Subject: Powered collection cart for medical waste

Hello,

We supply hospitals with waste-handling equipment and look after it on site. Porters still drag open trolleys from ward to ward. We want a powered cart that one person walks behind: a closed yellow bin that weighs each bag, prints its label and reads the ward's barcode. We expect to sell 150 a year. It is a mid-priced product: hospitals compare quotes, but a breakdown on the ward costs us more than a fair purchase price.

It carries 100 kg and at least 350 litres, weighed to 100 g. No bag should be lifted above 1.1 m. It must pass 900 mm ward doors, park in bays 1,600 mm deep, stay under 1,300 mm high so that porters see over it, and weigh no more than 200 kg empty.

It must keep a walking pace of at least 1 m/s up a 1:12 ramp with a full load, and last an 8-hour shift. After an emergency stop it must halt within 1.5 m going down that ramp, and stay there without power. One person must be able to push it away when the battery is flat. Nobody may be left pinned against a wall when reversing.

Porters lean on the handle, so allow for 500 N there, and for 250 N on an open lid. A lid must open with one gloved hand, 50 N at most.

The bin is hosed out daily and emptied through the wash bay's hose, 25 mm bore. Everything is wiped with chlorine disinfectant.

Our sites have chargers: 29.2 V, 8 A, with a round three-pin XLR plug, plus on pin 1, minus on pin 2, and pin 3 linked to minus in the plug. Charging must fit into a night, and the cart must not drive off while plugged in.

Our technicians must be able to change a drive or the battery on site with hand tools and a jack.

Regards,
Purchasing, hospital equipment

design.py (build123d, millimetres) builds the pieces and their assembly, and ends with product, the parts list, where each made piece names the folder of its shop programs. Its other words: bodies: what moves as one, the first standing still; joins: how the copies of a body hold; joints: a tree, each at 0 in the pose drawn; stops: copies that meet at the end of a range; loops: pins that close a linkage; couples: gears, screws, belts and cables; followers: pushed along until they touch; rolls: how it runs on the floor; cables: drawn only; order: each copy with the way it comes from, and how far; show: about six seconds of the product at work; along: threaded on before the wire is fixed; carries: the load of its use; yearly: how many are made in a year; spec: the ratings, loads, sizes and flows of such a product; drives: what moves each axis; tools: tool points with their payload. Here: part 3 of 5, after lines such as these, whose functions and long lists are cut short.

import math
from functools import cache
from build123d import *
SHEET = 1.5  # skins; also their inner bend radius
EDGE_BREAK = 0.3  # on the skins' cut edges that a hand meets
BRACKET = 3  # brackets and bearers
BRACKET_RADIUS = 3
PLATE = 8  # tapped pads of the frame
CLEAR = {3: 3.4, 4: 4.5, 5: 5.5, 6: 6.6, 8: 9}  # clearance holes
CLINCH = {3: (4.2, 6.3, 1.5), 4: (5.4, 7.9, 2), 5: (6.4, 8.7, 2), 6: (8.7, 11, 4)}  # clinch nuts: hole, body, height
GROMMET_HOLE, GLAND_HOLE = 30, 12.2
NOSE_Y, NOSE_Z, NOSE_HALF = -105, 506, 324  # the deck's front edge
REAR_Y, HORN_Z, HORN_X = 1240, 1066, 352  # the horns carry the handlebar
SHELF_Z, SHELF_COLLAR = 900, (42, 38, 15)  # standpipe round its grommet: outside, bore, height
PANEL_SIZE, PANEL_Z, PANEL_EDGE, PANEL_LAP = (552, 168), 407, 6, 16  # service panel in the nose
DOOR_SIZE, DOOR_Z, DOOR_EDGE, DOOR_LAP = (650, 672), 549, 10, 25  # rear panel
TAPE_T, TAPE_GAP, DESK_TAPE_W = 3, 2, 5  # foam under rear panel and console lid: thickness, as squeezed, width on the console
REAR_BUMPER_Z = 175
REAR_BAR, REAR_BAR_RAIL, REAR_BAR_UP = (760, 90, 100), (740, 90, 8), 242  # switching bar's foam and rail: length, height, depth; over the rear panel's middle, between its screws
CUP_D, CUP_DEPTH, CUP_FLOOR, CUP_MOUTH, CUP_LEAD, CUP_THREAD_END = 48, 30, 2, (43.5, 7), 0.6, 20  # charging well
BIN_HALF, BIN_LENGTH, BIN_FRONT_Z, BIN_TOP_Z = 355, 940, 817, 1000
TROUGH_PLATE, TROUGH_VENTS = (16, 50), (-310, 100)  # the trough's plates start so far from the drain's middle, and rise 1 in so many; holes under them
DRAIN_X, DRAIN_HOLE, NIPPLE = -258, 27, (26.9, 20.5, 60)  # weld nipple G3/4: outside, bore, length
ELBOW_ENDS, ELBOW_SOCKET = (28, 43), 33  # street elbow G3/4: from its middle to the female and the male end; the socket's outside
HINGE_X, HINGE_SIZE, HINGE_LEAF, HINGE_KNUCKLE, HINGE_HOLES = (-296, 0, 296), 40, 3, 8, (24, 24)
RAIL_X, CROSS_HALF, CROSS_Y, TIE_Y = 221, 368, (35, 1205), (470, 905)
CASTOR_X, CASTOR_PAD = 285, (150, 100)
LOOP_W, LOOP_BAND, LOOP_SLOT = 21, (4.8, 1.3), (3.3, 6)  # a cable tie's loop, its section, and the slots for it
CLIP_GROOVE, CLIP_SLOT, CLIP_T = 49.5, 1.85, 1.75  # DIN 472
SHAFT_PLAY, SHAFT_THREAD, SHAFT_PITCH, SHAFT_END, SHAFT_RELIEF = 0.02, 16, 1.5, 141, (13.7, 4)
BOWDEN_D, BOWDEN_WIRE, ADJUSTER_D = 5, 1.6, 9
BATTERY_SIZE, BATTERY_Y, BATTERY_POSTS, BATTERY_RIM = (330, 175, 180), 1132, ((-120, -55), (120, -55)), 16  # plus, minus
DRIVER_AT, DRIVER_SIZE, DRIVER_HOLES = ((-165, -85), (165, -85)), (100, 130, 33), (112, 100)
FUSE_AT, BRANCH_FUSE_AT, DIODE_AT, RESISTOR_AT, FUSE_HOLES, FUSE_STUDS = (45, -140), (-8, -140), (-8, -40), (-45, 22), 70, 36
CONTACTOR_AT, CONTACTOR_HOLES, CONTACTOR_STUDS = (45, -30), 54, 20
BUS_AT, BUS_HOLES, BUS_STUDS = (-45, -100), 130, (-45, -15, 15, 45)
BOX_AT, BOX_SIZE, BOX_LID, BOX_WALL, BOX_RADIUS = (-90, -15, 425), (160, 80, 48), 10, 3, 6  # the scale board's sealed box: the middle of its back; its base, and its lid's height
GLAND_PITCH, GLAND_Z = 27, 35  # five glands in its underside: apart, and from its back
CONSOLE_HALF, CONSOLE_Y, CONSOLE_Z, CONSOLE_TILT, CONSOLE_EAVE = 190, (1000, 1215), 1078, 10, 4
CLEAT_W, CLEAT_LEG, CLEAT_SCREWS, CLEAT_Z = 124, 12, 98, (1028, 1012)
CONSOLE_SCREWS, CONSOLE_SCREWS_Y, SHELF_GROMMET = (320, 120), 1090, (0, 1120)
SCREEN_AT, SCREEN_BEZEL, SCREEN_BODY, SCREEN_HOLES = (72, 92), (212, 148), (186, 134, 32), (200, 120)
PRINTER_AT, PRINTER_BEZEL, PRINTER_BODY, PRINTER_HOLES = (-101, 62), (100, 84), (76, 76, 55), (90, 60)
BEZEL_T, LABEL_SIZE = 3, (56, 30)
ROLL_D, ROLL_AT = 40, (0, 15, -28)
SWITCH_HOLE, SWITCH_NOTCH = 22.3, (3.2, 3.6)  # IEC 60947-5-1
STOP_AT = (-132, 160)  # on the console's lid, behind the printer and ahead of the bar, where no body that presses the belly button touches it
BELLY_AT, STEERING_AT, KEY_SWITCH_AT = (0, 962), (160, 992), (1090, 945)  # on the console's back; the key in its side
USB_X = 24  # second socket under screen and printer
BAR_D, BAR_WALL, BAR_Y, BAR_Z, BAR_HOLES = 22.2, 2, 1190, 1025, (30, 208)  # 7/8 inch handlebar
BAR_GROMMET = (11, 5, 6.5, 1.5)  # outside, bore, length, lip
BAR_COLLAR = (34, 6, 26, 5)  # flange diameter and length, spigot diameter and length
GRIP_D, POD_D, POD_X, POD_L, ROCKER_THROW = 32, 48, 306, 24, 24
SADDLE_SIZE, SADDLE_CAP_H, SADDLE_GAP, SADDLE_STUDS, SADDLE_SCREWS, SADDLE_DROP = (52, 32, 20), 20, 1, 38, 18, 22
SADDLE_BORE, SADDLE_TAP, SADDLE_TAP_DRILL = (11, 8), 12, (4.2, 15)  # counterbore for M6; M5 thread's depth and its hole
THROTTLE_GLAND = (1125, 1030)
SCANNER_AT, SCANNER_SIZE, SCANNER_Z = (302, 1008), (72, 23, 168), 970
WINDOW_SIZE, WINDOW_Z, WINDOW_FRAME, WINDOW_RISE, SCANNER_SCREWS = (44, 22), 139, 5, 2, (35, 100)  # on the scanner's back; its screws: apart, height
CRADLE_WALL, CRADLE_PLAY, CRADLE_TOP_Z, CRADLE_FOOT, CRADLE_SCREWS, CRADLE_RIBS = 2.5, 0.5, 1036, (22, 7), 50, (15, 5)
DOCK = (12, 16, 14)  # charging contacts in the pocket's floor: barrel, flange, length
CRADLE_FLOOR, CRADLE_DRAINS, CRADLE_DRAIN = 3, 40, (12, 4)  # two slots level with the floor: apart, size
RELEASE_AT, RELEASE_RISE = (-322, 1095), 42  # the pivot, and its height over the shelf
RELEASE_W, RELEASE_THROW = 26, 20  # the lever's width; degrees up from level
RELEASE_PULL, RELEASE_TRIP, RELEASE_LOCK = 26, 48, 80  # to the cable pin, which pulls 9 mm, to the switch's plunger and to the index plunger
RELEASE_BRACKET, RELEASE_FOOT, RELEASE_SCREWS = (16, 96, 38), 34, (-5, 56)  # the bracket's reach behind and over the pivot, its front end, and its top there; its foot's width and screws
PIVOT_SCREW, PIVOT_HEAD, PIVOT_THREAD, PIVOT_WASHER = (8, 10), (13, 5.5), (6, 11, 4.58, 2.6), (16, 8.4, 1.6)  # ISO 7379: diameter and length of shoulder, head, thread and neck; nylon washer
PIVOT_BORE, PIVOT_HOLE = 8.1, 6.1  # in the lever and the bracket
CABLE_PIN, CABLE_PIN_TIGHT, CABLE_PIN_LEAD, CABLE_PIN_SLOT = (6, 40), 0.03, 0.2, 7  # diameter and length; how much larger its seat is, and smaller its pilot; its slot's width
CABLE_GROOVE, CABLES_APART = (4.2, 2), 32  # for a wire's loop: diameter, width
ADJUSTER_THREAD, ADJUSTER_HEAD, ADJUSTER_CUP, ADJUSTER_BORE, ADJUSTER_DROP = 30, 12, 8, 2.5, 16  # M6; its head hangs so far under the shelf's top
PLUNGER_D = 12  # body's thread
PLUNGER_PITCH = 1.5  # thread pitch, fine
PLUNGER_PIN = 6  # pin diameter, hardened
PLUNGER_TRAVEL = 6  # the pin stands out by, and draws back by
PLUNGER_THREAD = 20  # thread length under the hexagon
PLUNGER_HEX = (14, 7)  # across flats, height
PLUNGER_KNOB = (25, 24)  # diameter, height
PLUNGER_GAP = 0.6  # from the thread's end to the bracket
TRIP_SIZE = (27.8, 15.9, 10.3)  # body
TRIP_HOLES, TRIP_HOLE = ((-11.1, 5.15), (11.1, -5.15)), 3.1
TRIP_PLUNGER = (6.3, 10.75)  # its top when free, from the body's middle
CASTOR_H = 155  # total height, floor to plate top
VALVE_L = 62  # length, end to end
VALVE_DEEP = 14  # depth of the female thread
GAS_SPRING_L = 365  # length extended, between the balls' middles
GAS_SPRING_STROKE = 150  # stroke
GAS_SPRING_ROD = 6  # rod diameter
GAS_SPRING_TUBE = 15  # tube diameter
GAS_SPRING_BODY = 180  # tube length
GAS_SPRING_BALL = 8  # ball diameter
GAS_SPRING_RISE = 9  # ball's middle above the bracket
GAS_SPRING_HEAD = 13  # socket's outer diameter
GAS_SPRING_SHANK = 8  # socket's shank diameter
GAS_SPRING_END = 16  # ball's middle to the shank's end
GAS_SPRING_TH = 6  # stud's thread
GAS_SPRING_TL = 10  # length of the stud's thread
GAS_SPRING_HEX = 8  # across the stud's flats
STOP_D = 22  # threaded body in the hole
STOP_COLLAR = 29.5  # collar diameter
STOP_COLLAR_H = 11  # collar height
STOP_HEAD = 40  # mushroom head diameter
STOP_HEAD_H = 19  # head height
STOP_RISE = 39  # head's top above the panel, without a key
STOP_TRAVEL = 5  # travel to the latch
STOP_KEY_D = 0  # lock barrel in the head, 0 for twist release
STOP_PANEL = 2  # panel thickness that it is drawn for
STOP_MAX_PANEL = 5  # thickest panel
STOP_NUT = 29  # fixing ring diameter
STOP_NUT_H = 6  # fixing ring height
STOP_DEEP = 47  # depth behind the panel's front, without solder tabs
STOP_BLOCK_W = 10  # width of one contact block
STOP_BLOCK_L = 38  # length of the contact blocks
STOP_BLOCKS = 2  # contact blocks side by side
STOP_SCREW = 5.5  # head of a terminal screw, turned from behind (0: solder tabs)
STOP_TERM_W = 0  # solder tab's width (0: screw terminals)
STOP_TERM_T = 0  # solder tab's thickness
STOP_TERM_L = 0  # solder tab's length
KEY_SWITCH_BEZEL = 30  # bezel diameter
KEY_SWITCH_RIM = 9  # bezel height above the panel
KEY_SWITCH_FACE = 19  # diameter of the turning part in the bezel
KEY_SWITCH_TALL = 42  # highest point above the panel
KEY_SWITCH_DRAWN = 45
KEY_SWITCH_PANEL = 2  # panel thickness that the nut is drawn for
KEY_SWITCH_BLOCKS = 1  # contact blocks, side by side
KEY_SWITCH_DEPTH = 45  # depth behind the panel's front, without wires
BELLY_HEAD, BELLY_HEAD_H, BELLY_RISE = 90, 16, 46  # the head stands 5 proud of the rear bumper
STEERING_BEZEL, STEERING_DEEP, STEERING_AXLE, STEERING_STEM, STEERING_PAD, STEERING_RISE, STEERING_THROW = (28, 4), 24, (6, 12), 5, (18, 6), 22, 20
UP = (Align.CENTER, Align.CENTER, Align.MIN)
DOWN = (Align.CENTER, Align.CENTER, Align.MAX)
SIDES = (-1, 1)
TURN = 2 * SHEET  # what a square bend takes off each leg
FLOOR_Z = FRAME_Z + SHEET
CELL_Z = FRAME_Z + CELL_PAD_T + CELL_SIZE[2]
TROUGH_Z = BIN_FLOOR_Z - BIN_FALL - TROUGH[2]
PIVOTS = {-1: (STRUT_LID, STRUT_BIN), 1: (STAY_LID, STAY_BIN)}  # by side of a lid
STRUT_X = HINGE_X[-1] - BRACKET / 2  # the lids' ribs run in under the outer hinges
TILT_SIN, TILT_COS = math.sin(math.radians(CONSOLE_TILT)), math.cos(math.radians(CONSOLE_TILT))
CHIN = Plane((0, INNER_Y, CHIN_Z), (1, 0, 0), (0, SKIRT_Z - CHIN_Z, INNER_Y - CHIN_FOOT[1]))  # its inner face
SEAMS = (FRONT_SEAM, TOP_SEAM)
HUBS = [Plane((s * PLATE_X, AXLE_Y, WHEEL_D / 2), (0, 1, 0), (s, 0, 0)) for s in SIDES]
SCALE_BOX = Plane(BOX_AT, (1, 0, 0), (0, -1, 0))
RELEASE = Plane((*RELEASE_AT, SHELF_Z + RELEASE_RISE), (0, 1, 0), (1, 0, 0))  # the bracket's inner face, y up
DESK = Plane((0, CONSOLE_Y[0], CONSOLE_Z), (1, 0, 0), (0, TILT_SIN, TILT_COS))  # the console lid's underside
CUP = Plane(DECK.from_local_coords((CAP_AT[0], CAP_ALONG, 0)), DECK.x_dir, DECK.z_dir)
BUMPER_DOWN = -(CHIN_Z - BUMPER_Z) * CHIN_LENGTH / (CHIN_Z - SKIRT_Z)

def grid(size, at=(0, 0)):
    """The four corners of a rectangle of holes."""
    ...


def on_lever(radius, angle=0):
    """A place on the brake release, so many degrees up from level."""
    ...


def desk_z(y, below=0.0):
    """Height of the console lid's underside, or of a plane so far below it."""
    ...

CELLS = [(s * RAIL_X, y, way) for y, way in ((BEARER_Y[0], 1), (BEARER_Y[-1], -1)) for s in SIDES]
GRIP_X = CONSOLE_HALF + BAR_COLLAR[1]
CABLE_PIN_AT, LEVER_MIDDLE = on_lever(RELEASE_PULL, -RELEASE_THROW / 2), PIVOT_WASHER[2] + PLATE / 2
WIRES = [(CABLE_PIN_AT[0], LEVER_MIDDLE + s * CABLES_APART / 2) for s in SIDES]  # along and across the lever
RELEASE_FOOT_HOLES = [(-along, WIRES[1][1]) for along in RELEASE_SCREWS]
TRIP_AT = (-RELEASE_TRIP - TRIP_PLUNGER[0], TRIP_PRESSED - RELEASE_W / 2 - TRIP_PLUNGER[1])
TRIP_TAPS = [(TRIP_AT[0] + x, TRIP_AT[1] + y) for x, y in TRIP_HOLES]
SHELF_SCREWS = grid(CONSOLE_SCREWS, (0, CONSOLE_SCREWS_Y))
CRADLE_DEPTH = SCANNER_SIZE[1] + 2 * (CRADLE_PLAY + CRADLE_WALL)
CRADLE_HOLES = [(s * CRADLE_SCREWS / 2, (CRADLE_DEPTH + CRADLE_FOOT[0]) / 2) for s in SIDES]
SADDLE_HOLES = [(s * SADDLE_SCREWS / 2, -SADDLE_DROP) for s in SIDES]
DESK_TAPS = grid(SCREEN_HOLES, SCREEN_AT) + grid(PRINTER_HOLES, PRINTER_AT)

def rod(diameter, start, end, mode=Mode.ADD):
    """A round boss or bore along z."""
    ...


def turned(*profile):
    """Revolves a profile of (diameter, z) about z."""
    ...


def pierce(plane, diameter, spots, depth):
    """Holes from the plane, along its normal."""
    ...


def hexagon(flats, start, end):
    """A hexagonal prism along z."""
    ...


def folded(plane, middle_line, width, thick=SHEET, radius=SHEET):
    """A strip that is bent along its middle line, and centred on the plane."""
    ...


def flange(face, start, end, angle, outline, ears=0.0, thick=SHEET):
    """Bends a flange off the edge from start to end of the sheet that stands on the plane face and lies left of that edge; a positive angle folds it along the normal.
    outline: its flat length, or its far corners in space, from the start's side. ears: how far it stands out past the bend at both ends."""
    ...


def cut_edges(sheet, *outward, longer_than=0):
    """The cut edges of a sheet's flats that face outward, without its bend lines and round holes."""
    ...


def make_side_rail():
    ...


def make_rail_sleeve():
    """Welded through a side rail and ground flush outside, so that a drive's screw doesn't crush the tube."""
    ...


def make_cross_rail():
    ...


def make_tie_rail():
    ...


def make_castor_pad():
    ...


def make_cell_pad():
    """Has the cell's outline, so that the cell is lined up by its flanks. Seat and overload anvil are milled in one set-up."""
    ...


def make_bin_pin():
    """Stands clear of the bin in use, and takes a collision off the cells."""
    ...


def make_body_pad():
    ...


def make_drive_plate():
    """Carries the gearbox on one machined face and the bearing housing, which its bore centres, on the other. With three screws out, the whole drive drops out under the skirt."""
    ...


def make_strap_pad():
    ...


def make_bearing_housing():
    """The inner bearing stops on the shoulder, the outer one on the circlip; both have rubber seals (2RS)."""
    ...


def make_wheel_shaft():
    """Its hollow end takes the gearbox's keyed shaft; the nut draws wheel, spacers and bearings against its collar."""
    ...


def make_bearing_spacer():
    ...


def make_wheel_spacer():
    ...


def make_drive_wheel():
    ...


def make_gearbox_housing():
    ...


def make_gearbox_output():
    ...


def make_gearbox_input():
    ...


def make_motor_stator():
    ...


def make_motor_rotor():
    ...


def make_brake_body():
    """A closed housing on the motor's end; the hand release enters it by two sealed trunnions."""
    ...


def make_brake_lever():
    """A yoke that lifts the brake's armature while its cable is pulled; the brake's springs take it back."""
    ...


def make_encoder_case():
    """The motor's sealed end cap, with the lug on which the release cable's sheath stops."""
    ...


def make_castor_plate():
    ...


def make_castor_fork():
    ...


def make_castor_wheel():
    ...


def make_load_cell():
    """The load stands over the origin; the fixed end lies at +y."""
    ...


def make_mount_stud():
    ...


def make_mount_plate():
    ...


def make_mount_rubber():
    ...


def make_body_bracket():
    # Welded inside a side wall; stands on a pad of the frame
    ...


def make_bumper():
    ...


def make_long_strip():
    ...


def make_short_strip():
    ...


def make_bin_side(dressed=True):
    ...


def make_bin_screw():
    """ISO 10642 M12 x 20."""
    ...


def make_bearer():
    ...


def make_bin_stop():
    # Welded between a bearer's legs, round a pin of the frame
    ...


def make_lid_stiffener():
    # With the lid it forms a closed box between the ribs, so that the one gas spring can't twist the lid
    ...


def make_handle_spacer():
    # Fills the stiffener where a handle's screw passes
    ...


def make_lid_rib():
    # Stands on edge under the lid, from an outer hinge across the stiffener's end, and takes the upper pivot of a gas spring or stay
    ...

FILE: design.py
def gas_spring_helper(x, way):
    with BuildPart() as socket:  # a ball socket at x, its shank pointing along way
        with Locations((x, 0, GAS_SPRING_RISE - 0.3 * GAS_SPRING_BALL)):
            Cylinder(GAS_SPRING_HEAD / 2, GAS_SPRING_BALL, align=(Align.CENTER, Align.CENTER, Align.MIN))
        fillet(socket.faces().sort_by(Axis.Z)[-1].edges(), 0.15 * GAS_SPRING_BALL)
        with Locations(Location((x + way * 0.4 * GAS_SPRING_HEAD, 0, GAS_SPRING_RISE), (0, 90 * way, 0))):
            Cylinder(GAS_SPRING_SHANK / 2, GAS_SPRING_END - 0.4 * GAS_SPRING_HEAD, align=(Align.CENTER, Align.CENTER, Align.MIN))
        with Locations((x, 0, GAS_SPRING_RISE)):
            Sphere(GAS_SPRING_BALL / 2 + 0.1, mode=Mode.SUBTRACT)
    return socket.part


def make_gas_spring_tube_stud():
    up, down = (Align.CENTER, Align.CENTER, Align.MIN), (Align.CENTER, Align.CENTER, Align.MAX)
    with BuildPart() as stud:
        with BuildSketch():
            RegularPolygon(GAS_SPRING_HEX / 2, 6, major_radius=False)
        extrude(amount=0.35 * GAS_SPRING_RISE)
        Cylinder(0.27 * GAS_SPRING_BALL, GAS_SPRING_RISE, align=up)
        Cylinder(GAS_SPRING_TH / 2, GAS_SPRING_TL, align=down)
        with Locations((0, 0, GAS_SPRING_RISE)):
            Sphere(GAS_SPRING_BALL / 2)
    return stud.part


def make_gas_spring_tube():
    with BuildPart() as tube:
        with Locations(Location((GAS_SPRING_END, 0, GAS_SPRING_RISE), (0, 90, 0))):
            Cylinder(GAS_SPRING_TUBE / 2, GAS_SPRING_BODY, align=(Align.CENTER, Align.CENTER, Align.MIN))
        fillet(tube.faces().sort_by(Axis.X)[0].edges(), 0.2 * GAS_SPRING_TUBE)
        fillet(tube.faces().sort_by(Axis.X)[-1].edges(), 0.1 * GAS_SPRING_TUBE)
        with Locations(Location((GAS_SPRING_END + GAS_SPRING_BODY - 0.6 * GAS_SPRING_TUBE, 0, GAS_SPRING_RISE), (0, 90, 0))):
            Torus(GAS_SPRING_TUBE / 2 + 0.6, 1.2, mode=Mode.SUBTRACT)  # the groove rolled in to hold the rod's guide
        with Locations(Location((GAS_SPRING_END + GAS_SPRING_BODY, 0, GAS_SPRING_RISE), (0, 90, 0))):
            Cylinder(GAS_SPRING_ROD / 2 + 0.1, GAS_SPRING_BODY - 6, align=(Align.CENTER, Align.CENTER, Align.MAX), mode=Mode.SUBTRACT)
        add(gas_spring_helper(0, 1))
    return tube.part


def make_gas_spring_rod():
    with BuildPart() as rod:
        with Locations(Location((GAS_SPRING_L - GAS_SPRING_END, 0, GAS_SPRING_RISE), (0, 90, 0))):
            Cylinder(GAS_SPRING_ROD / 2, GAS_SPRING_L - 2 * GAS_SPRING_END - 8 - GAS_SPRING_STROKE, align=DOWN)  # its inner end stops short of the tube's end when pushed in
        add(gas_spring_helper(GAS_SPRING_L, -1))
    return rod.part


def make_gas_spring_rod_stud():
    with BuildPart() as stud:
        add(make_gas_spring_tube_stud().moved(Location((GAS_SPRING_L, 0, 0))))
    return stud.part


# Console and handlebar

def make_console_box(dressed=True):
    """Its corners are welded up."""
    face, half, (front, rear) = Plane.XY.offset(SHELF_Z), CONSOLE_HALF - TURN, CONSOLE_Y
    ears = SHEET - 0.2
    corners = [(-half, front + TURN), (half, front + TURN), (half, rear - TURN), (-half, rear - TURN)]
    with BuildPart() as box:
        with BuildSketch(face):
            Polygon(*corners, align=None)
        extrude(amount=SHEET)
        flange(face, corners[0], corners[1], 90, desk_z(front + SHEET, TAPE_GAP) - SHELF_Z - TURN, ears)
        flange(face, corners[2], corners[3], 90, desk_z(rear, TAPE_GAP) - SHELF_Z - TURN, ears)
        for s in SIDES:
            top = [(s * CONSOLE_HALF, y, desk_z(y, TAPE_GAP)) for y in (front + TURN - ears, rear - TURN + ears)][::s]
            flange(face, *[(s * half, front + TURN), (s * half, rear - TURN)][::s], 90, top, ears)
        pierce(face, CLEAR[6], SHELF_SCREWS, SHEET)
        pierce(face, SHELF_COLLAR[0] + 8, [SHELF_GROMMET], SHEET)
        pierce(Plane.YZ.offset(-CONSOLE_HALF), BAR_COLLAR[2] + 0.3, [(BAR_Y, BAR_Z)], 2 * CONSOLE_HALF)
        pierce(Plane.YZ.offset(-CONSOLE_HALF), GLAND_HOLE, [THROTTLE_GLAND], SHEET)
        for y, z in zip((front + SHEET, rear), CLEAT_Z):
            pierce(Plane.XZ.offset(-y), CLEAR[6], [(s * CLEAT_SCREWS / 2, z) for s in SIDES], SHEET)
        pierce(Plane.XZ.offset(-rear), SWITCH_HOLE, [BELLY_AT], SHEET)
        for wall, (along, z) in ((Plane.XZ.offset(-rear), STEERING_AT), (Plane.YZ.offset(-CONSOLE_HALF), KEY_SWITCH_AT)):
            with BuildSketch(wall):
                with Locations((along, z)):
                    Circle(SWITCH_HOLE / 2)
                with Locations((along, z + SWITCH_HOLE / 2)):  # notch for the unit's lug
                    Rectangle(*SWITCH_NOTCH)
            extrude(amount=SHEET, mode=Mode.SUBTRACT)
        if dressed:
            chamfer(cut_edges(box.part, (1, 1, 0), (-1, -1, 0), longer_than=100), EDGE_BREAK)  # rim and corners of its four walls
    return box.part


DESK_L = (CONSOLE_Y[1] - CONSOLE_Y[0]) / TILT_COS


def make_console_gasket():
    # Stuck under the lid, outside the cleats
    inner = (2 * (CONSOLE_HALF - SHEET - 0.5), DESK_L - 2 * SHEET)
    with BuildPart() as foam:
        with BuildSketch():
            with Locations((0, DESK_L / 2 + TAPE_T * TILT_SIN)):
                RectangleRounded(inner[0] + 2 * DESK_TAPE_W, inner[1] + 2 * DESK_TAPE_W, 3)
                Rectangle(*inner, mode=Mode.SUBTRACT)
        extrude(amount=-TAPE_T)
    return foam.part


def make_console_lid(dressed=True):
    with BuildPart() as desk:
        with BuildSketch():
            with Locations((0, DESK_L / 2)):
                RectangleRounded(2 * (CONSOLE_HALF + CONSOLE_EAVE), DESK_L + 2 * CONSOLE_EAVE, 3)
            for at, body in ((SCREEN_AT, SCREEN_BODY), (PRINTER_AT, PRINTER_BODY)):
                with Locations(at):
                    RectangleRounded(body[0] + 2, body[1] + 2, 1.5, mode=Mode.SUBTRACT)
        extrude(amount=BRACKET)
        pierce(Plane.XY, 3, DESK_TAPS, BRACKET)  # M3
        pierce(Plane.XY, SWITCH_HOLE, [STOP_AT], BRACKET)
        if dressed:
            chamfer([edge for face in desk.faces().filter_by(Plane.XY) for edge in face.outer_wire().edges()], EDGE_BREAK)
    return desk.part


def cleat(wall, way, screw_z):
    # Welded under the console's lid; screwed to the wall whose inner face is at y = wall
    y, under = wall + way * SHEET / 2, SHEET / 2 / TILT_COS
    with BuildPart() as angle:
        folded(Plane.YZ, [(y, screw_z - 12), (y, desk_z(y) - under), (y + way * CLEAT_LEG, desk_z(y + way * CLEAT_LEG) - under)], CLEAT_W)
        pierce(Plane.XZ.offset(-y - SHEET / 2), CLINCH[6][0], [(s * CLEAT_SCREWS / 2, screw_z) for s in SIDES], SHEET)
    return angle.part


def make_front_cleat():
    return cleat(CONSOLE_Y[0] + SHEET, 1, CLEAT_Z[0])


def make_rear_cleat():
    return cleat(CONSOLE_Y[1] - SHEET, -1, CLEAT_Z[1])


BAR_HALF, BAR_LEAD_HOLE = HORN_X - 1, 8


def make_handlebar():
    with BuildPart() as bar:
        with BuildSketch(Plane.YZ):
            Circle(BAR_D / 2)
            Circle(BAR_D / 2 - BAR_WALL, mode=Mode.SUBTRACT)
        extrude(amount=BAR_HALF, both=True)
        pierce(Plane.XY, BAR_LEAD_HOLE, [(x, 0) for x in BAR_HOLES], -BAR_D)  # for the direction switch's lead: one takes a grommet, the pod covers the other
    return bar.part


def make_bar_grommet():
    # Rubber: its lips follow the tube's wall
    outer, bore, length, lip = BAR_GROMMET
    with BuildPart() as grommet:
        with Locations((BAR_HOLES[0], 0, -BAR_D / 2 - lip)):
            Cylinder(outer / 2, length, align=UP)
            Cylinder(bore / 2, length, align=UP, mode=Mode.SUBTRACT)
        add(make_handlebar(), mode=Mode.SUBTRACT)
    return grommet.part


COLLAR_BORE = BAR_D + 0.3


def make_bar_collar():
    outer, length, spigot, depth = BAR_COLLAR
    with BuildPart() as collar:
        turned((COLLAR_BORE, -depth), (spigot - 1, -depth), (spigot, 0.5 - depth), (spigot, 0), (outer, 0), (outer, length - 1), (outer - 2, length), (COLLAR_BORE, length))
    return collar.part


def clamp_half(height):
    """Half of a split clamp, under the bar's axis z."""
    width, _, thick = SADDLE_SIZE
    with BuildSketch() as outline:
        Polygon((-width / 2, -height), (width / 2, -height), (width / 2, -SADDLE_GAP / 2), (-width / 2, -SADDLE_GAP / 2), align=None)
        fillet(outline.vertices().group_by(Axis.Y)[0], 2)
        Circle(BAR_D / 2, mode=Mode.SUBTRACT)
    extrude(outline.sketch, thick)


CLAMP_SPOTS = [(s * SADDLE_STUDS / 2, SADDLE_SIZE[2] / 2) for s in SIDES]


def make_bar_saddle():
    with BuildPart() as saddle:
        clamp_half(SADDLE_SIZE[1])
        with Locations(*[(x, y, SADDLE_SIZE[2]) for x, y in SADDLE_HOLES]):
            CounterBoreHole(CLEAR[6] / 2, SADDLE_BORE[0] / 2, SADDLE_BORE[1])
        for diameter, depth in (SADDLE_TAP_DRILL, (5, SADDLE_TAP)):  # M5
            pierce(Plane.XZ.offset(SADDLE_GAP / 2), diameter, CLAMP_SPOTS, depth)
    return saddle.part


def make_bar_cap():
    with BuildPart() as cap:
        clamp_half(SADDLE_CAP_H)
        pierce(Plane.XZ, CLEAR[5], CLAMP_SPOTS, SADDLE_CAP_H)
    return cap.part

def make_scanner_cradle():
    width, height = SCANNER_SIZE[0] + 2 * (CRADLE_PLAY + CRADLE_WALL), CRADLE_TOP_Z - SHELF_Z
    with BuildPart() as cradle:
        with BuildSketch():
            RectangleRounded(width, CRADLE_DEPTH, 6)
            with Locations((0, -CRADLE_DEPTH / 2)):
                with GridLocations(CRADLE_RIBS[0], 0, CRADLE_RIBS[1], 1):
                    Circle(2)
        extrude(amount=height)
        with BuildSketch():  # foot
            with Locations((0, CRADLE_DEPTH / 2 - 8)):
                RectangleRounded(width, CRADLE_FOOT[0] + 8, 6, align=(Align.CENTER, Align.MIN))
        extrude(amount=CRADLE_FOOT[1])
        for start, end in ((0, SCANNER_Z - SHELF_Z - CRADLE_FLOOR), (SCANNER_Z - SHELF_Z, height)):  # hollow stem, and the pocket
            with BuildSketch(Plane.XY.offset(start)):
                RectangleRounded(width - 2 * CRADLE_WALL, CRADLE_DEPTH - 2 * CRADLE_WALL, 3.5)
            extrude(amount=end - start, mode=Mode.SUBTRACT)
        pierce(Plane.XY, CLEAR[4], CRADLE_HOLES, CRADLE_FOOT[1])
        rod(DOCK[0] + 0.2, 0, height, Mode.SUBTRACT)
        with Locations(*[(s * CRADLE_DRAINS / 2, CRADLE_DEPTH / 2, SCANNER_Z - SHELF_Z) for s in SIDES]):
            Box(CRADLE_DRAIN[0], 3 * CRADLE_WALL, CRADLE_DRAIN[1], align=UP, mode=Mode.SUBTRACT)
    return cradle.part


def make_dock():
    # Its sprung centre pin and ring are pressed flush by the scanner, whichever way round it stands
    barrel, flange_d, length = DOCK
    with BuildPart() as dock:
        rod(barrel, -length, 0)
        rod(flange_d, -CRADLE_FLOOR - 2, -CRADLE_FLOOR)
    return dock.part


SCANNER_BACK = Plane.XZ.offset(SCANNER_SIZE[1] / 2)


def make_scanner():
    width, depth, height = SCANNER_SIZE
    with BuildPart() as scanner:
        with BuildSketch(Plane.XZ):
            RectangleRounded(width, height, 10, align=(Align.CENTER, Align.MIN))
        extrude(amount=depth / 2, both=True)
        fillet(scanner.edges().group_by(Axis.Y)[0] + scanner.edges().group_by(Axis.Y)[-1], 4)
        with BuildSketch(SCANNER_BACK):  # the window's raised frame
            with Locations((0, WINDOW_Z)):
                RectangleRounded(WINDOW_SIZE[0] + 2 * WINDOW_FRAME, WINDOW_SIZE[1] + 2 * WINDOW_FRAME, 4)
                RectangleRounded(*WINDOW_SIZE, 2, mode=Mode.SUBTRACT)
        extrude(amount=WINDOW_RISE)
        with BuildSketch(SCANNER_BACK):  # the battery lid's seam, and two screw heads above it
            with Locations((0, 54)):
                RectangleRounded(56, 76, 5)
                RectangleRounded(54, 74, 4, mode=Mode.SUBTRACT)
            with Locations(*[(s * SCANNER_SCREWS[0] / 2, SCANNER_SCREWS[1]) for s in SIDES]):
                Circle(3.2)
                Circle(2.6, mode=Mode.SUBTRACT)
                RegularPolygon(1.2, 6)
        extrude(amount=-0.6, mode=Mode.SUBTRACT)
    return scanner.part


def make_scanner_window():
    with BuildPart() as window:
        with BuildSketch(SCANNER_BACK):
            with Locations((0, WINDOW_Z)):
                RectangleRounded(*WINDOW_SIZE, 2)
        extrude(amount=WINDOW_RISE / 2)
    return window.part


def panel_unit(bezel, body, holes):
    """A bezel on z = 0, a case below it and two keyed plugs under the case."""
    with BuildSketch() as rim:
        RectangleRounded(*bezel, 4)
    extrude(rim.sketch, BEZEL_T)
    Box(*body, align=DOWN)
    with Locations((0, 0, -body[2]), (USB_X, 0, -body[2])):
        Box(16, 8, 8, align=DOWN)
    pierce(Plane.XY, CLEAR[3], grid(holes), BEZEL_T)


def make_screen():
    with BuildPart() as screen:
        panel_unit(SCREEN_BEZEL, SCREEN_BODY, SCREEN_HOLES)
        with Locations((0, 0, BEZEL_T)):
            Box(156, 90, 1, align=DOWN, mode=Mode.SUBTRACT)
    return screen.part


def make_printer():
    with BuildPart() as printer:
        panel_unit(PRINTER_BEZEL, PRINTER_BODY, PRINTER_HOLES)
        with Locations((0, 0, BEZEL_T)):  # the labels' slot, and the roll's bay
            Box(LABEL_SIZE[0] + 0.4, 1, BEZEL_T - ROLL_AT[2], align=DOWN, mode=Mode.SUBTRACT)
        with Locations(ROLL_AT):
            Cylinder(ROLL_D / 2 + 0.2, LABEL_SIZE[0] + 0.4, rotation=(0, 90, 0), mode=Mode.SUBTRACT)
    return printer.part


def make_printer_label():
    with BuildPart() as label:
        with Locations(ROLL_AT):
            Cylinder(ROLL_D / 2, LABEL_SIZE[0], rotation=(0, 90, 0))
        with Locations((0, 0, ROLL_AT[2])):
            Box(LABEL_SIZE[0], 0.4, LABEL_SIZE[1] + BEZEL_T - ROLL_AT[2], align=UP)
    return label.part


GRIP_L = POD_X - GRIP_X


def grip(length, bore, play):
    with BuildPart() as rubber:
        turned((bore, play), (GRIP_D + 2, play), (GRIP_D + 2, 5), (GRIP_D - 2, 9), (GRIP_D, length / 2), (GRIP_D - 2, length - 9), (GRIP_D + 4, length - 5),
               (GRIP_D + 4, length - play), (bore, length - play))
    return rubber.part


def make_fixed_grip():
    return grip(GRIP_L, BAR_D - 0.8, 0)


def make_twist_grip():
    return grip(GRIP_L, BAR_D + 0.2, 0.2)


def make_steering_body():
    (bezel, rim), cone = STEERING_BEZEL, math.radians(STEERING_THROW)
    with BuildPart() as body:
        rod(bezel, 0, rim)
        rod(STOP_D, -STEERING_DEEP, 0)  # M22 x 1.5
        with Locations((0, 11.5, 0)):  # lug that sits in the hole's notch
            Box(3, 2.4, 0.8 * SHEET, align=DOWN)
        with BuildSketch(Plane.XZ) as gate:
            foot = STEERING_STEM / 2 / math.cos(cone)
            Polygon((-foot, 0), (foot, 0), *[(s * (foot + rim * math.tan(cone)), rim) for s in SIDES[::-1]], align=None)
        extrude(gate.sketch, STEERING_STEM / 2 + 0.1, both=True, mode=Mode.SUBTRACT)
        Cylinder(STEERING_AXLE[0] / 2 + 0.05, STEERING_AXLE[1] + 0.2, rotation=(90, 0, 0), mode=Mode.SUBTRACT)
    return body.part


def make_steering_lever():
    with BuildPart() as lever:
        rod(STEERING_PAD[0], STEERING_RISE - STEERING_PAD[1], STEERING_RISE)
        fillet(lever.edges(), 2)
        rod(STEERING_STEM, 0, STEERING_RISE - STEERING_PAD[1])
        Cylinder(STEERING_AXLE[0] / 2, STEERING_AXLE[1], rotation=(90, 0, 0))
    return lever.part


def pod():
    """A housing that clamps on the bar, along z."""
    turned((BAR_D, 0), (POD_D - 6, 0), (POD_D, 3), (POD_D, POD_L - 3), (POD_D - 6, POD_L), (BAR_D, POD_L))


def make_throttle_housing():
    with BuildPart() as housing:
        pod()
        with Locations((0, POD_D / 2, POD_L - 6)):  # the lead's outlet
            Cylinder(4.5, 10, rotation=(90, 0, 0))
    return housing.part


ROCKER_AT = (POD_D / 2 + 4, 0, POD_L / 2)


def make_direction_pod():
    with BuildPart() as housing:
        pod()
        with Locations(ROCKER_AT):
            Box(14, 30, 18, align=(Align.MAX, Align.CENTER, Align.CENTER))
            Box(14, 23, 12.2, mode=Mode.SUBTRACT)
        with Locations((ROCKER_AT[0] - 3, 0, ROCKER_AT[2])):
            Cylinder(1.55, 16, mode=Mode.SUBTRACT)
    return housing.part


def make_direction_rocker():
    with BuildPart() as rocker:
        with BuildSketch():
            Polygon((-2, 0), (0, -10), (7, -10), (5, 0), (7, 10), (0, 10), align=None)
        extrude(amount=6, both=True)
        Cylinder(1.5, 15.8)
    return rocker.part


def make_stop_body():
    with BuildPart() as body:
        Cylinder(STOP_COLLAR / 2, STOP_COLLAR_H, align=(Align.CENTER, Align.CENTER, Align.MIN))
        fillet(body.edges().group_by(Axis.Z)[-1], 1.2)
        Cylinder(STOP_D / 2, STOP_MAX_PANEL + STOP_NUT_H + 2, rotation=(180, 0, 0), align=(Align.CENTER, Align.CENTER, Align.MIN))
        with Locations((0, 0, STOP_COLLAR_H)):
            Cylinder(0.41 * STOP_D + 0.15, 2 * STOP_TRAVEL + 2, mode=Mode.SUBTRACT)  # the head's stem slides here
    return body.part


def make_stop_head():
    with BuildPart() as head:
        with Locations((0, 0, STOP_RISE - STOP_HEAD_H / 2)):
            Cylinder(STOP_HEAD / 2, STOP_HEAD_H)
        fillet(head.edges().group_by(Axis.Z)[-1], 0.5 * STOP_HEAD_H)
        fillet(head.edges().group_by(Axis.Z)[0], 1.5)
        with Locations((0, 0, STOP_COLLAR_H - 0.8)):
            Cylinder(0.41 * STOP_D, STOP_RISE - STOP_COLLAR_H - 2, align=(Align.CENTER, Align.CENTER, Align.MIN))
        if STOP_KEY_D:
            with Locations((0, 0, STOP_RISE - 1)):
                Cylinder(STOP_KEY_D / 2, 5, align=(Align.CENTER, Align.CENTER, Align.MIN))
            with Locations((0, 0, STOP_RISE + 4)):
                Box(2, 0.55 * STOP_KEY_D, 6, mode=Mode.SUBTRACT)  # keyway
        else:
            with BuildSketch(Plane.XY.offset(STOP_RISE)):  # arrows that show the way to turn
                for a in (0, 120, 240):
                    SlotArc(CenterArc((0, 0), 0.19 * STOP_HEAD, a, 60), 0.035 * STOP_HEAD)
                    with Locations(Location((0.19 * STOP_HEAD * math.cos(math.radians(a)), 0.19 * STOP_HEAD * math.sin(math.radians(a)), 0), (0, 0, a + 30))):
                        RegularPolygon(0.07 * STOP_HEAD, 3)
            extrude(amount=-0.7, mode=Mode.SUBTRACT)
    return head.part


def make_belly_head():
    with BuildPart() as head:
        rod(BELLY_HEAD, BELLY_RISE - BELLY_HEAD_H, BELLY_RISE)
        fillet(head.edges().group_by(Axis.Z)[-1], 0.7 * BELLY_HEAD_H)
        fillet(head.edges().group_by(Axis.Z)[0], 1.5)
        rod(0.82 * STOP_D, STOP_COLLAR_H - 0.8, BELLY_RISE - BELLY_HEAD_H)
    return head.part


def make_stop_nut():
    with BuildPart() as nut:
        with Locations((0, 0, -STOP_PANEL - STOP_NUT_H / 2)):
            Cylinder(STOP_NUT / 2, STOP_NUT_H)
            with PolarLocations(STOP_NUT / 2, 12):
                Cylinder(0.05 * STOP_NUT, STOP_NUT_H, mode=Mode.SUBTRACT)
            Cylinder(STOP_D / 2, STOP_NUT_H, mode=Mode.SUBTRACT)
    return nut.part


def make_stop_contacts():
    top = -STOP_MAX_PANEL - STOP_NUT_H - 2
    with BuildPart() as contacts:
        with Locations((0, 0, top - 3)):
            Box(STOP_COLLAR, STOP_COLLAR, 6)  # coupling on the body's end
        fillet(contacts.edges().filter_by(Axis.Z), 2)
        with Locations((0, 0, (top - 6 - STOP_DEEP) / 2)):
            with GridLocations(STOP_BLOCK_W, 0, STOP_BLOCKS, 1):
                Box(STOP_BLOCK_W - 0.3, STOP_BLOCK_L, STOP_DEEP + top - 6)
        if STOP_SCREW:
            with GridLocations(STOP_BLOCK_W, STOP_BLOCK_L, STOP_BLOCKS, 2):
                with Locations((0, 0, 8 - STOP_DEEP)):
                    Box(4.5, 12, 4.5, mode=Mode.SUBTRACT)  # the wire goes in at the block's end
            with GridLocations(STOP_BLOCK_W, STOP_BLOCK_L - 10, STOP_BLOCKS, 2):
                with Locations((0, 0, -STOP_DEEP)):
                    Cylinder(STOP_SCREW / 2 + 0.5, 6, mode=Mode.SUBTRACT)
                with Locations((0, 0, 2.2 - STOP_DEEP)):
                    Cylinder(STOP_SCREW / 2, 2.4)  # terminal screw, sunk
                with Locations((0, 0, 1 - STOP_DEEP)):
                    Box(STOP_SCREW, 1, 1.6, mode=Mode.SUBTRACT)
        else:
            with Locations((0, 0, -STOP_DEEP - STOP_TERM_L / 2)):
                with GridLocations(STOP_BLOCK_W, STOP_BLOCK_L - 1.6 * STOP_TERM_W, STOP_BLOCKS, 2):
                    Box(STOP_TERM_W, STOP_TERM_T, STOP_TERM_L)
    return contacts.part


def make_key_switch_head():
    with BuildPart() as head:
        with Locations((0, 0, KEY_SWITCH_RIM / 2)):
            Cylinder(KEY_SWITCH_BEZEL / 2, KEY_SWITCH_RIM)
        chamfer(head.edges().group_by(Axis.Z)[-1], 1.5)
        with Locations((0, 0, -8)):
            Cylinder(11, 16)  # M22 barrel through the panel
        with Locations((0, 11.5, -0.4 * KEY_SWITCH_PANEL)):
            Box(3, 2.4, 0.8 * KEY_SWITCH_PANEL)  # lug that sits in the hole's notch
        with Locations((0, 0, KEY_SWITCH_RIM / 2 + 1)):
            Cylinder(KEY_SWITCH_FACE / 2 + 0.15, KEY_SWITCH_RIM - 2, mode=Mode.SUBTRACT)  # pocket for the turning part
        with Locations((0, 0, -9)):
            Cylinder(8, 14, mode=Mode.SUBTRACT)
    return head.part


def make_key_switch_nut():
    with BuildPart() as nut:
        with Locations((0, 0, -KEY_SWITCH_PANEL - 2.5)):
            Cylinder(14.3, 5)
            Cylinder(11, 5, mode=Mode.SUBTRACT)
            with PolarLocations(14.6, 12):
                Cylinder(1.2, 5, mode=Mode.SUBTRACT)  # grips for the ring spanner
    return nut.part


def make_key_switch_lock():
    with BuildPart() as lock:
        with Locations((0, 0, KEY_SWITCH_RIM / 2 + 1.75)):
            Cylinder(KEY_SWITCH_FACE / 2, KEY_SWITCH_RIM - 0.5)
        chamfer(lock.edges().group_by(Axis.Z)[-1], 0.6)
        with Locations((0, 0, (KEY_SWITCH_RIM + KEY_SWITCH_TALL) / 2 - 6)):
            Box(2, 8, KEY_SWITCH_TALL - KEY_SWITCH_RIM - 12)  # the key's blade
        with BuildSketch(Plane.YZ):
            with Locations((0, KEY_SWITCH_TALL - 10)):
                RectangleRounded(24, 20, 7)
            with Locations((0, KEY_SWITCH_TALL - 5)):
                Circle(2.5, mode=Mode.SUBTRACT)  # for a key ring
        extrude(amount=1, both=True)
    return lock.part.rotate(Axis.Z, KEY_SWITCH_DRAWN)


def make_key_switch_contacts():
    deep = KEY_SWITCH_DEPTH - 20
    with BuildPart() as block:
        with Locations((0, 0, -16)):
            Box(30, 34, 8)  # carrier, clamped on the barrel
        with Locations((0, 0, -14)):
            Cylinder(11.05, 4, mode=Mode.SUBTRACT)
        with Locations((0, 0, -20 - deep / 2)):
            with GridLocations(20, 1, KEY_SWITCH_BLOCKS, 1):
                Box(9.8, 40, deep)
        with Locations((0, 0, -KEY_SWITCH_DEPTH)):
            with GridLocations(20, 30, KEY_SWITCH_BLOCKS, 2):
                Cylinder(3.3, 8, mode=Mode.SUBTRACT)
        with Locations((0, 0, -KEY_SWITCH_DEPTH + 3)):
            with GridLocations(20, 30, KEY_SWITCH_BLOCKS, 2):
                Cylinder(2.9, 2)  # terminal screws
                with Locations((0, 0, -1)):
                    Box(5, 0.8, 1.2, mode=Mode.SUBTRACT)
        with Locations((0, 0, -KEY_SWITCH_DEPTH + 8)):
            with GridLocations(20, 40, KEY_SWITCH_BLOCKS, 2):
                Box(5, 8, 4, mode=Mode.SUBTRACT)  # wire entries
    return block.part


def make_legend(diameter, notched):
    with BuildPart() as legend:
        with BuildSketch():
            Circle(diameter / 2)
            Circle(SWITCH_HOLE / 2, mode=Mode.SUBTRACT)
            if notched:
                with Locations((0, SWITCH_HOLE / 2)):
                    Rectangle(*SWITCH_NOTCH, mode=Mode.SUBTRACT)
        extrude(amount=SHEET - STOP_PANEL)
    return legend.part


# Brake release

def make_release_bracket():
    """The cable pin's slot stops the lever at both ends, where the index plunger drops into a hole: braked, and free."""
    (tail, front, top), middle = RELEASE_BRACKET, BRACKET / 2 - RELEASE_RISE
    short = math.degrees((CABLE_PIN_SLOT - CABLE_PIN[0] - CABLE_PIN_TIGHT) / 2 / RELEASE_PULL)
    with BuildPart() as bracket:
        folded(Plane.YZ.offset((tail - front) / 2), [(top, -BRACKET / 2), (middle, -BRACKET / 2), (middle, RELEASE_FOOT)], tail + front, BRACKET, BRACKET_RADIUS)
        with BuildSketch() as side:
            Polygon((-front, -2 * RELEASE_RISE), (tail, -2 * RELEASE_RISE), (tail, tail), (tail - RELEASE_LOCK, top), (-front, top), align=None)
            fillet(side.vertices().filter_by_position(Axis.Y, 0, top), 8)
            with Locations(on_lever(RELEASE_LOCK), on_lever(RELEASE_LOCK, RELEASE_THROW)):
                Circle(CLEAR[PLUNGER_PIN] / 2, mode=Mode.SUBTRACT)
            SlotArc(CenterArc((0, 0), RELEASE_PULL, 180 - RELEASE_THROW / 2 + short, RELEASE_THROW - 2 * short, mode=Mode.PRIVATE), CABLE_PIN_SLOT, mode=Mode.SUBTRACT)
        extrude(amount=2 * RELEASE_FOOT, both=True, mode=Mode.INTERSECT)
        pierce(Plane.XY.offset(-BRACKET), PIVOT_HOLE, [(0, 0)], BRACKET)
        pierce(Plane.XY.offset(-BRACKET), 3, TRIP_TAPS, BRACKET)  # M3
        pierce(Plane.XZ.offset(RELEASE_RISE - BRACKET), CLEAR[6], [*RELEASE_FOOT_HOLES, WIRES[1]], BRACKET)
    return bracket.part


def make_release_lever():
    """Lifted by the index plunger's knob, with about 35 N; down, it presses the switch."""
    with BuildPart() as lever:
        with BuildSketch():
            with Locations(on_lever(RELEASE_LOCK / 2)):
                SlotCenterToCenter(RELEASE_LOCK, RELEASE_W)
        extrude(amount=PLATE)
        pierce(Plane.XY, PIVOT_BORE, [(0, 0)], PLATE)
        pierce(Plane.XY, CABLE_PIN[0], [CABLE_PIN_AT], PLATE)  # H7
        pierce(Plane.XY, PLUNGER_D, [on_lever(RELEASE_LOCK)], PLATE)  # M12 x 1.5
    return lever.part


def make_cable_pin():
    """Pressed through the lever; the swaged loop of a brake's wire lies in each groove."""
    (diameter, length), (floor, width) = CABLE_PIN, CABLE_GROOVE
    seat, pilot, end = diameter + CABLE_PIN_TIGHT, diameter - CABLE_PIN_LEAD, length / 2
    with BuildPart() as pin:
        turned((0, -end), (seat - 1, -end), (seat, 0.5 - end), (seat, PLATE / 2), (pilot, PLATE / 2 + 1), (pilot, end - 0.5), (pilot - 1, end), (0, end))
        with BuildSketch(Plane.XZ):
            with Locations(*[(floor / 2, s * CABLES_APART / 2) for s in SIDES]):
                Rectangle(diameter, width, align=(Align.MIN, Align.CENTER))
        revolve(axis=Axis.Z, mode=Mode.SUBTRACT)
    return pin.part


def make_pivot_screw():
    (shoulder, length), (head, height), (size, thread, neck, relief) = PIVOT_SCREW, PIVOT_HEAD, PIVOT_THREAD
    with BuildPart() as screw:
        turned((0, -thread), (size, -thread), (size, -relief), (neck, -relief), (neck, 0), (shoulder, 0), (shoulder, length), (head, length), (head, length + height), (0, length + height))
        with BuildSketch(Plane.XY.offset(length + height)):
            RegularPolygon(4 / 2, 6, major_radius=False)
        extrude(amount=-3.3, mode=Mode.SUBTRACT)
    return screw.part


def make_plunger_body():
    with BuildPart() as body:
        rod(PLUNGER_D, -PLUNGER_THREAD, 0)
        chamfer(body.edges().group_by(Axis.Z)[0], 0.6 * PLUNGER_PITCH)
        hexagon(PLUNGER_HEX[0], 0, PLUNGER_HEX[1])
        rod(PLUNGER_PIN + 0.06, -PLUNGER_THREAD, PLUNGER_HEX[1], Mode.SUBTRACT)
    return body.part


def make_plunger_pin():
    (knob, height), low, tip = PLUNGER_KNOB, PLUNGER_HEX[1] + 0.3, -PLUNGER_THREAD - PLUNGER_TRAVEL
    with BuildPart() as pin:
        turned((0, tip), (PLUNGER_PIN - 1, tip), (PLUNGER_PIN, tip + 0.5), (PLUNGER_PIN, low), (0.6 * knob, low), (0.6 * knob, low + height / 3), (knob, low + 0.6 * height),
               (knob, low + height), (0, low + height))
        fillet(pin.edges().group_by(Axis.Z)[-1], height / 4)
    return pin.part


def make_trip_body():
    with BuildPart() as body:
        Box(*TRIP_SIZE, align=UP)
        fillet(body.edges().filter_by(Axis.Z), 1)
        pierce(Plane.XY, TRIP_HOLE, TRIP_HOLES, TRIP_SIZE[2])
        with Locations(Plane((TRIP_PLUNGER[0], TRIP_SIZE[1] / 2, TRIP_SIZE[2] / 2), z_dir=(0, 1, 0))):
            Hole(1.7, 6)
        with Locations(Plane((TRIP_SIZE[0] / 2, 0, TRIP_SIZE[2] / 2), z_dir=(1, 0, 0))):  # the lead's outlet
            Cylinder(2.5, 4, align=UP)
    return body.part


def make_trip_plunger():
    with BuildPart() as plunger:
        with Locations(Plane((*TRIP_PLUNGER, TRIP_SIZE[2] / 2), z_dir=(0, 1, 0))):
            Cylinder(1.6, 6, align=DOWN)
        fillet(plunger.edges().group_by(Axis.Y)[-1], 1)
    return plunger.part


def make_adjuster():
    """A sheath stops in its head, inside the cabinet; two nuts clamp it in the shelf."""
    with BuildPart() as adjuster:
        turned((ADJUSTER_BORE, ADJUSTER_THREAD), (6, ADJUSTER_THREAD), (6, 0), (ADJUSTER_D, 0), (ADJUSTER_D, -ADJUSTER_HEAD), (BOWDEN_D + 0.2, -ADJUSTER_HEAD),
               (BOWDEN_D + 0.2, ADJUSTER_CUP - ADJUSTER_HEAD), (ADJUSTER_BORE, ADJUSTER_CUP - ADJUSTER_HEAD))
    return adjuster.part


# Bought electrics

def terminal(spots, base, height=12):
    """Studs with their nuts and ring lugs."""
    with Locations(*[(x, y, base) for x, y in spots]):
        Cylinder(5, height - 5, align=UP)
        Cylinder(3, height, align=UP)


def make_battery():
    with BuildPart() as pack:
        Box(*BATTERY_SIZE, align=UP)
        fillet(pack.edges(), 5)
        terminal(BATTERY_POSTS, BATTERY_SIZE[2])
    return pack.part


DRIVER_PLUGS = {"motor": (-20, -1), "encoder": (20, -1), "plus": (-30, 1), "minus": (-14, 1), "bus": (28, 1)}  # across, and at which end
DRIVER_PLUG_L, DRIVER_PLUG_Z = 12, 18


def make_driver():
    width, length, height = DRIVER_SIZE
    with BuildPart() as driver:
        Box(DRIVER_HOLES[0] + 12, length, 3, align=UP)
        Box(*DRIVER_SIZE, align=UP)
        with Locations((0, 0, height)):  # cooling fins
            with GridLocations(10, 0, 8, 1):
                Box(5, length - 20, 8, mode=Mode.SUBTRACT)
        with Locations(*[(x, end * length / 2, DRIVER_PLUG_Z) for x, end in DRIVER_PLUGS.values()]):
            Box(14, 2 * DRIVER_PLUG_L, 12)
        pierce(Plane.XY, CLEAR[4], grid(DRIVER_HOLES), 3)
    return driver.part


def two_stud_block():
    Box(24, FUSE_HOLES + 12, 3, align=UP)
    Box(24, FUSE_STUDS + 18, 16, align=UP)
    terminal([(0, s * FUSE_STUDS / 2) for s in SIDES], 16)
    pierce(Plane.XY, CLEAR[4], [(0, s * FUSE_HOLES / 2) for s in SIDES], 3)


def make_fuse_holder():
    with BuildPart() as holder:
        two_stud_block()
        Box(12, 16, 23, align=UP)  # the fuse
    return holder.part


def make_charge_diode():
    with BuildPart() as diode:
        two_stud_block()
    return diode.part


def make_precharge_resistor():
    with BuildPart() as resistor:
        two_stud_block()
    return resistor.part


def make_contactor():
    with BuildPart() as contactor:
        with BuildSketch():
            SlotCenterToCenter(CONTACTOR_HOLES, 14)
        extrude(amount=3)
        rod(40, 0, 46)
        terminal([(0, s * CONTACTOR_STUDS / 2) for s in SIDES], 46)
        with Locations((0, 20, 20)):  # the coil's plug
            Box(10, 16, 8)
        pierce(Plane.XY, CLEAR[4], [(s * CONTACTOR_HOLES / 2, 0) for s in SIDES], 3)
    return contactor.part


def make_minus_bar():
    with BuildPart() as bar:
        Box(22, BUS_HOLES + 12, 3, align=UP)
        Box(22, BUS_HOLES - 18, 16, align=UP)
        terminal([(0, y) for y in BUS_STUDS], 16)
        pierce(Plane.XY, CLEAR[4], [(0, s * BUS_HOLES / 2) for s in SIDES], 3)
    return bar.part


# Standard parts

@cache
def make_cap_screw(size, length):
    """ISO 4762."""
    with BuildPart() as screw:
        rod({3: 5.5, 4: 7, 5: 8.5, 6: 10, 8: 13, 12: 18}[size], 0, size)
        rod(size, -length, 0)
        with BuildSketch(Plane.XY.offset(size)):
            RegularPolygon({3: 2.5, 4: 3, 5: 4, 6: 5, 8: 6, 12: 10}[size] / 2, 6, major_radius=False)
        extrude(amount=-size / 2, mode=Mode.SUBTRACT)
    return screw.part


@cache
def make_button_screw(size, length):
    """ISO 7380."""
    head, height = {3: 5.7, 4: 7.6, 5: 9.5, 6: 10.5}[size], 0.55 * size
    with BuildPart() as screw:
        turned((0, -length), (size, -length), (size, 0), (head, 0), (head, 0.15 * height), (0.85 * head, 0.6 * height), (0.55 * head, height), (0, height))
        with BuildSketch(Plane.XY.offset(height)):
            RegularPolygon({3: 2, 4: 2.5, 5: 3, 6: 4}[size] / 2, 6, major_radius=False)
        extrude(amount=-0.6 * height, mode=Mode.SUBTRACT)
    return screw.part


def make_tapping_screw():
    with BuildPart() as screw:
        turned((0, -13), (0.8, -13), (4.2, -9.6), (4.2, 0), (8, 0), (8, 2), (5.2, 3.5), (0, 3.5))
    return screw.part


@cache
def make_clinch_nut(size):
    hole, body, height = CLINCH[size]
    with BuildPart() as nut:
        turned((size, -0.9), (hole, -0.9), (hole, 0), (body, 0), (body, height), (size, height))
    return nut.part


@cache
def make_tube(outer, bore, length):
    """Washers, standoffs and bearing rings."""
    with BuildPart() as tube:
        rod(outer, 0, length)
        rod(bore, 0, length, Mode.SUBTRACT)
    return tube.part


@cache
def make_lock_nut(size):
    """A nut of full height with a locking collar."""
    flats, metal, collar, height = {6: (10, 5.2, 9.4, 7), 8: (13, 6.8, 12.2, 9.2), 16: (24, 14.8, 22.6, 19.6)}[size]
    with BuildPart() as nut:
        hexagon(flats, 0, metal)
        rod(collar, 0, height)
        rod(size, 0, height, Mode.SUBTRACT)
    return nut.part


@cache
def make_key(length, width, height):
    """DIN 6885 A."""
    with BuildPart() as key:
        with BuildSketch():
            SlotOverall(length, width)
        extrude(amount=height)
    return key.part


def make_circlip():
    with BuildPart() as clip:
        with BuildSketch():
            Circle(CLIP_GROOVE / 2)
            with Locations((0, -0.9)):
                Circle(CLIP_GROOVE / 2 - 3.5, mode=Mode.SUBTRACT)
            with Locations((-6.5, -20.4), (6.5, -20.4)):  # lugs
                Circle(2.8)
                Circle(1.25, mode=Mode.SUBTRACT)
            Rectangle(7.3, CLIP_GROOVE, align=(Align.CENTER, Align.MAX), mode=Mode.SUBTRACT)
        extrude(amount=CLIP_T)
    return clip.part


def make_grommet():
    """A nylon snap bushing: its slit skirt springs out behind the sheet."""
    hole = GROMMET_HOLE
    with BuildPart() as grommet:
        turned((hole - 2.4, 1), (hole - 1, 1.6), (hole + 3, 1.6), (hole + 3, 0), (hole, 0), (hole, -SHEET), (hole + 1, -SHEET), (hole - 0.8, -9), (hole - 2.4, -9))
        with Locations((0, 0, -0.5)):
            Box(2 * hole, 1, 9, align=DOWN, mode=Mode.SUBTRACT)
            Box(1, 2 * hole, 9, align=DOWN, mode=Mode.SUBTRACT)
    return grommet.part


def make_gland():
    """M12 x 1.5."""
    with BuildPart() as gland:
        turned((0, -8), (12, -8), (12, 5.5), (16.7, 5.5), (16.7, 16), (15.9, 17), (12, 22), (0, 22))
        with BuildSketch():
            RegularPolygon(15 / 2, 6, major_radius=False)
        extrude(amount=3.5)
        rod(7, -8, 22, Mode.SUBTRACT)
    return gland.part


@cache
def make_thin_nut(size):
    """ISO 4035."""
    with BuildPart() as nut:
        hexagon({6: 10, 12: 18}[size], 0, size / 2)
        rod(size, 0, size / 2, Mode.SUBTRACT)
    return nut.part


@cache
def make_cable_tie(height):
    """Closed round a sheet, whose back lies at y = 0, and the cables on it, which run along z."""
    width, thick = LOOP_BAND
    with BuildPart() as tie:
        with BuildSketch():
            with Locations((0, height / 2)):
                RectangleRounded(LOOP_W + 2 * thick, height + 2 * thick, 1 + thick)
                RectangleRounded(LOOP_W, height, 1, mode=Mode.SUBTRACT)
        extrude(amount=width / 2, both=True)
        with Locations((0, height, 0)):  # ratchet head
            Box(8, 5.6, 7.9, align=(Align.CENTER, Align.MIN, Align.CENTER))
    return tie.part


# Places

def seat(point, axis, x_dir=None):
    """A place with z along the axis."""
    return Plane(origin=point, x_dir=x_dir, z_dir=axis).location


def on(plane, x=0.0, y=0.0, z=0.0, under=False):
    """A place on a plane, facing its way or the other."""
    return plane.location * Location((x, y, z), (180 * under, 0, 0))


def key_place(hub, shaft, depth, at):
    return hub.location * seat((shaft / 2 - depth, 0, at), (1, 0, 0), (0, 0, 1))


def rib_place(seam, side):
    return seam.location * seat((side * HINGE_X[-1] - BRACKET / 2, 0, 0), (1, 0, 0), (0, 1, 0))


def pivot_place(k, side, end):
    """Of the k-th lid's gas spring (side -1) or stay (1), on the lid (end 0) or the bin (1). z points into the bin, x from the lid's pivot to the bin's."""
    on_lid, on_bin = spots = PIVOTS[side]
    return SEAMS[k].location * seat((side * STRUT_X, *spots[end]), (-side, 0, 0), (0, on_bin[0] - on_lid[0], on_bin[1] - on_lid[1]))


BOTH = range(2)
FRONT = Plane((0, NOSE_Y, PANEL_Z), (1, 0, 0), (0, -1, 0))
REAR = Plane((0, REAR_Y, DOOR_Z), (-1, 0, 0), (0, 1, 0))
CASTORS = [Plane((s * CASTOR_X, CROSS_Y[0], CASTOR_H)) for s in SIDES]
MOTORS = [Plane(hub.origin, (0, 0, 1), hub.z_dir) for hub in HUBS]  # x up
BUMPERS = [Plane(CHIN.from_local_coords((0, BUMPER_DOWN, SHEET)), CHIN.x_dir, CHIN.z_dir), Plane((0, REAR_Y, REAR_BUMPER_Z), REAR.x_dir, REAR.z_dir)]
REAR_BAR_SEAT = Plane(REAR.from_local_coords((0, REAR_BAR_UP, TAPE_GAP + SHEET)), REAR.x_dir, REAR.z_dir)  # on the rear panel
SOCKET_SEAT = CUP.offset(CUP_FLOOR - CUP_DEPTH)
DRAIN = Plane((DRAIN_X, BIN_LENGTH / 2, TROUGH_Z + SHEET))
TROUGH_FALLS = [Plane((DRAIN_X + s * TROUGH_PLATE[0], BIN_LENGTH / 2, TROUGH_Z + SHEET), (s * TROUGH_PLATE[1], 0, 1), (-s, 0, TROUGH_PLATE[1])) for s in SIDES]  # x away from the drain
ELBOW = Plane(DRAIN.from_local_coords((0, 0, VALVE_DEEP - 1 - NIPPLE[2] - ELBOW_ENDS[0])), (-1, 0, 0), (0, 0, 1))  # x outward
VALVE = Plane(ELBOW.from_local_coords((ELBOW_ENDS[1] + 1 - VALVE_DEEP + VALVE_L / 2, 0, 0)), ELBOW.x_dir, ELBOW.z_dir)  # open, its lever points out of the hatch, over the spout
SPOUT = Plane(VALVE.from_local_coords((VALVE_L / 2, 0, 0)), (0, 1, 0), VALVE.x_dir)
GLAND_WALL = Plane(SCALE_BOX.from_local_coords((0, -BOX_SIZE[1] / 2, GLAND_Z)), SCALE_BOX.x_dir, -SCALE_BOX.y_dir)
CELL_TOPS = [Plane((x, y, CELL_Z), (way, 0, 0), (0, 0, 1)) for x, y, way in CELLS]
HORNS = [Plane((s * HORN_X, BAR_Y, BAR_Z), (0, -s, 0), (-s, 0, 0)) for s in SIDES]  # y up
BAR_ENDS = [Plane((0, BAR_Y, BAR_Z), (0, s, 0), (s, 0, 0)) for s in SIDES]  # y up
STOP = Plane(DESK.from_local_coords((*STOP_AT, BRACKET + STOP_PANEL - SHEET)), (0, TILT_COS, -TILT_SIN), DESK.z_dir)  # on its legend
KEY = Plane((SHEET - KEY_SWITCH_PANEL - CONSOLE_HALF, *KEY_SWITCH_AT), (0, -1, 0), (-1, 0, 0))
BELLY, STEERING = (Plane((x, CONSOLE_Y[1], z), (-1, 0, 0), (0, 1, 0)) for x, z in (BELLY_AT, STEERING_AT))
LOCK = Plane(RELEASE.from_local_coords((*on_lever(RELEASE_LOCK), PLUNGER_GAP + PLUNGER_THREAD)), RELEASE.x_dir, RELEASE.z_dir)
TRIP = Plane(RELEASE.from_local_coords(TRIP_AT), RELEASE.x_dir, RELEASE.z_dir)
CLEAT_WALLS = [Plane((0, y, z), (1, 0, 0), (0, s, 0)) for y, z, s in zip(CONSOLE_Y, CLEAT_Z, SIDES)]
BATTERY = Plane((0, BATTERY_Y, FLOOR_Z + SHEET))

CRADLE = Plane((*SCANNER_AT, SHELF_Z))
LEVEL = Plane.XY

if __name__ == "__main__":
    side_rail, cross_rail, tie_rail = make_side_rail(), make_cross_rail(), make_tie_rail()
    castor_pad, cell_pad, body_pad, drive_plate = make_castor_pad(), make_cell_pad(), make_body_pad(), make_drive_plate()
    housing, shaft, bearing_spacer, wheel_spacer = make_bearing_housing(), make_wheel_shaft(), make_bearing_spacer(), make_wheel_spacer()
    circlip, wheel, wheel_nut = make_circlip(), make_drive_wheel(), make_lock_nut(SHAFT_THREAD)
    gearbox, gearbox_output, gearbox_input, stator, rotor = make_gearbox_housing(), make_gearbox_output(), make_gearbox_input(), make_motor_stator(), make_motor_rotor()
    brake, brake_lever, encoder = make_brake_body(), make_brake_lever(), make_encoder_case()
    mount_stud, mount_rubber, mount_plate, bin_pin, bin_stop = make_mount_stud(), make_mount_rubber(), make_mount_plate(), make_bin_pin(), make_bin_stop()
    castor_plate, castor_fork, castor_wheel, load_cell, driver = make_castor_plate(), make_castor_fork(), make_castor_wheel(), make_load_cell(), make_driver()
    body_bracket, long_strip, short_strip, tapping_screw = make_body_bracket(), make_long_strip(), make_short_strip(), make_tapping_screw()
    bin_side, bearer, bin_screw, bumper = make_bin_side(), make_bearer(), make_bin_screw(), make_bumper()
    stiffener, lid_rib, handle_spacer, rail_sleeve, strap_pad = make_lid_stiffener(), make_lid_rib(), make_handle_spacer(), make_rail_sleeve(), make_strap_pad()
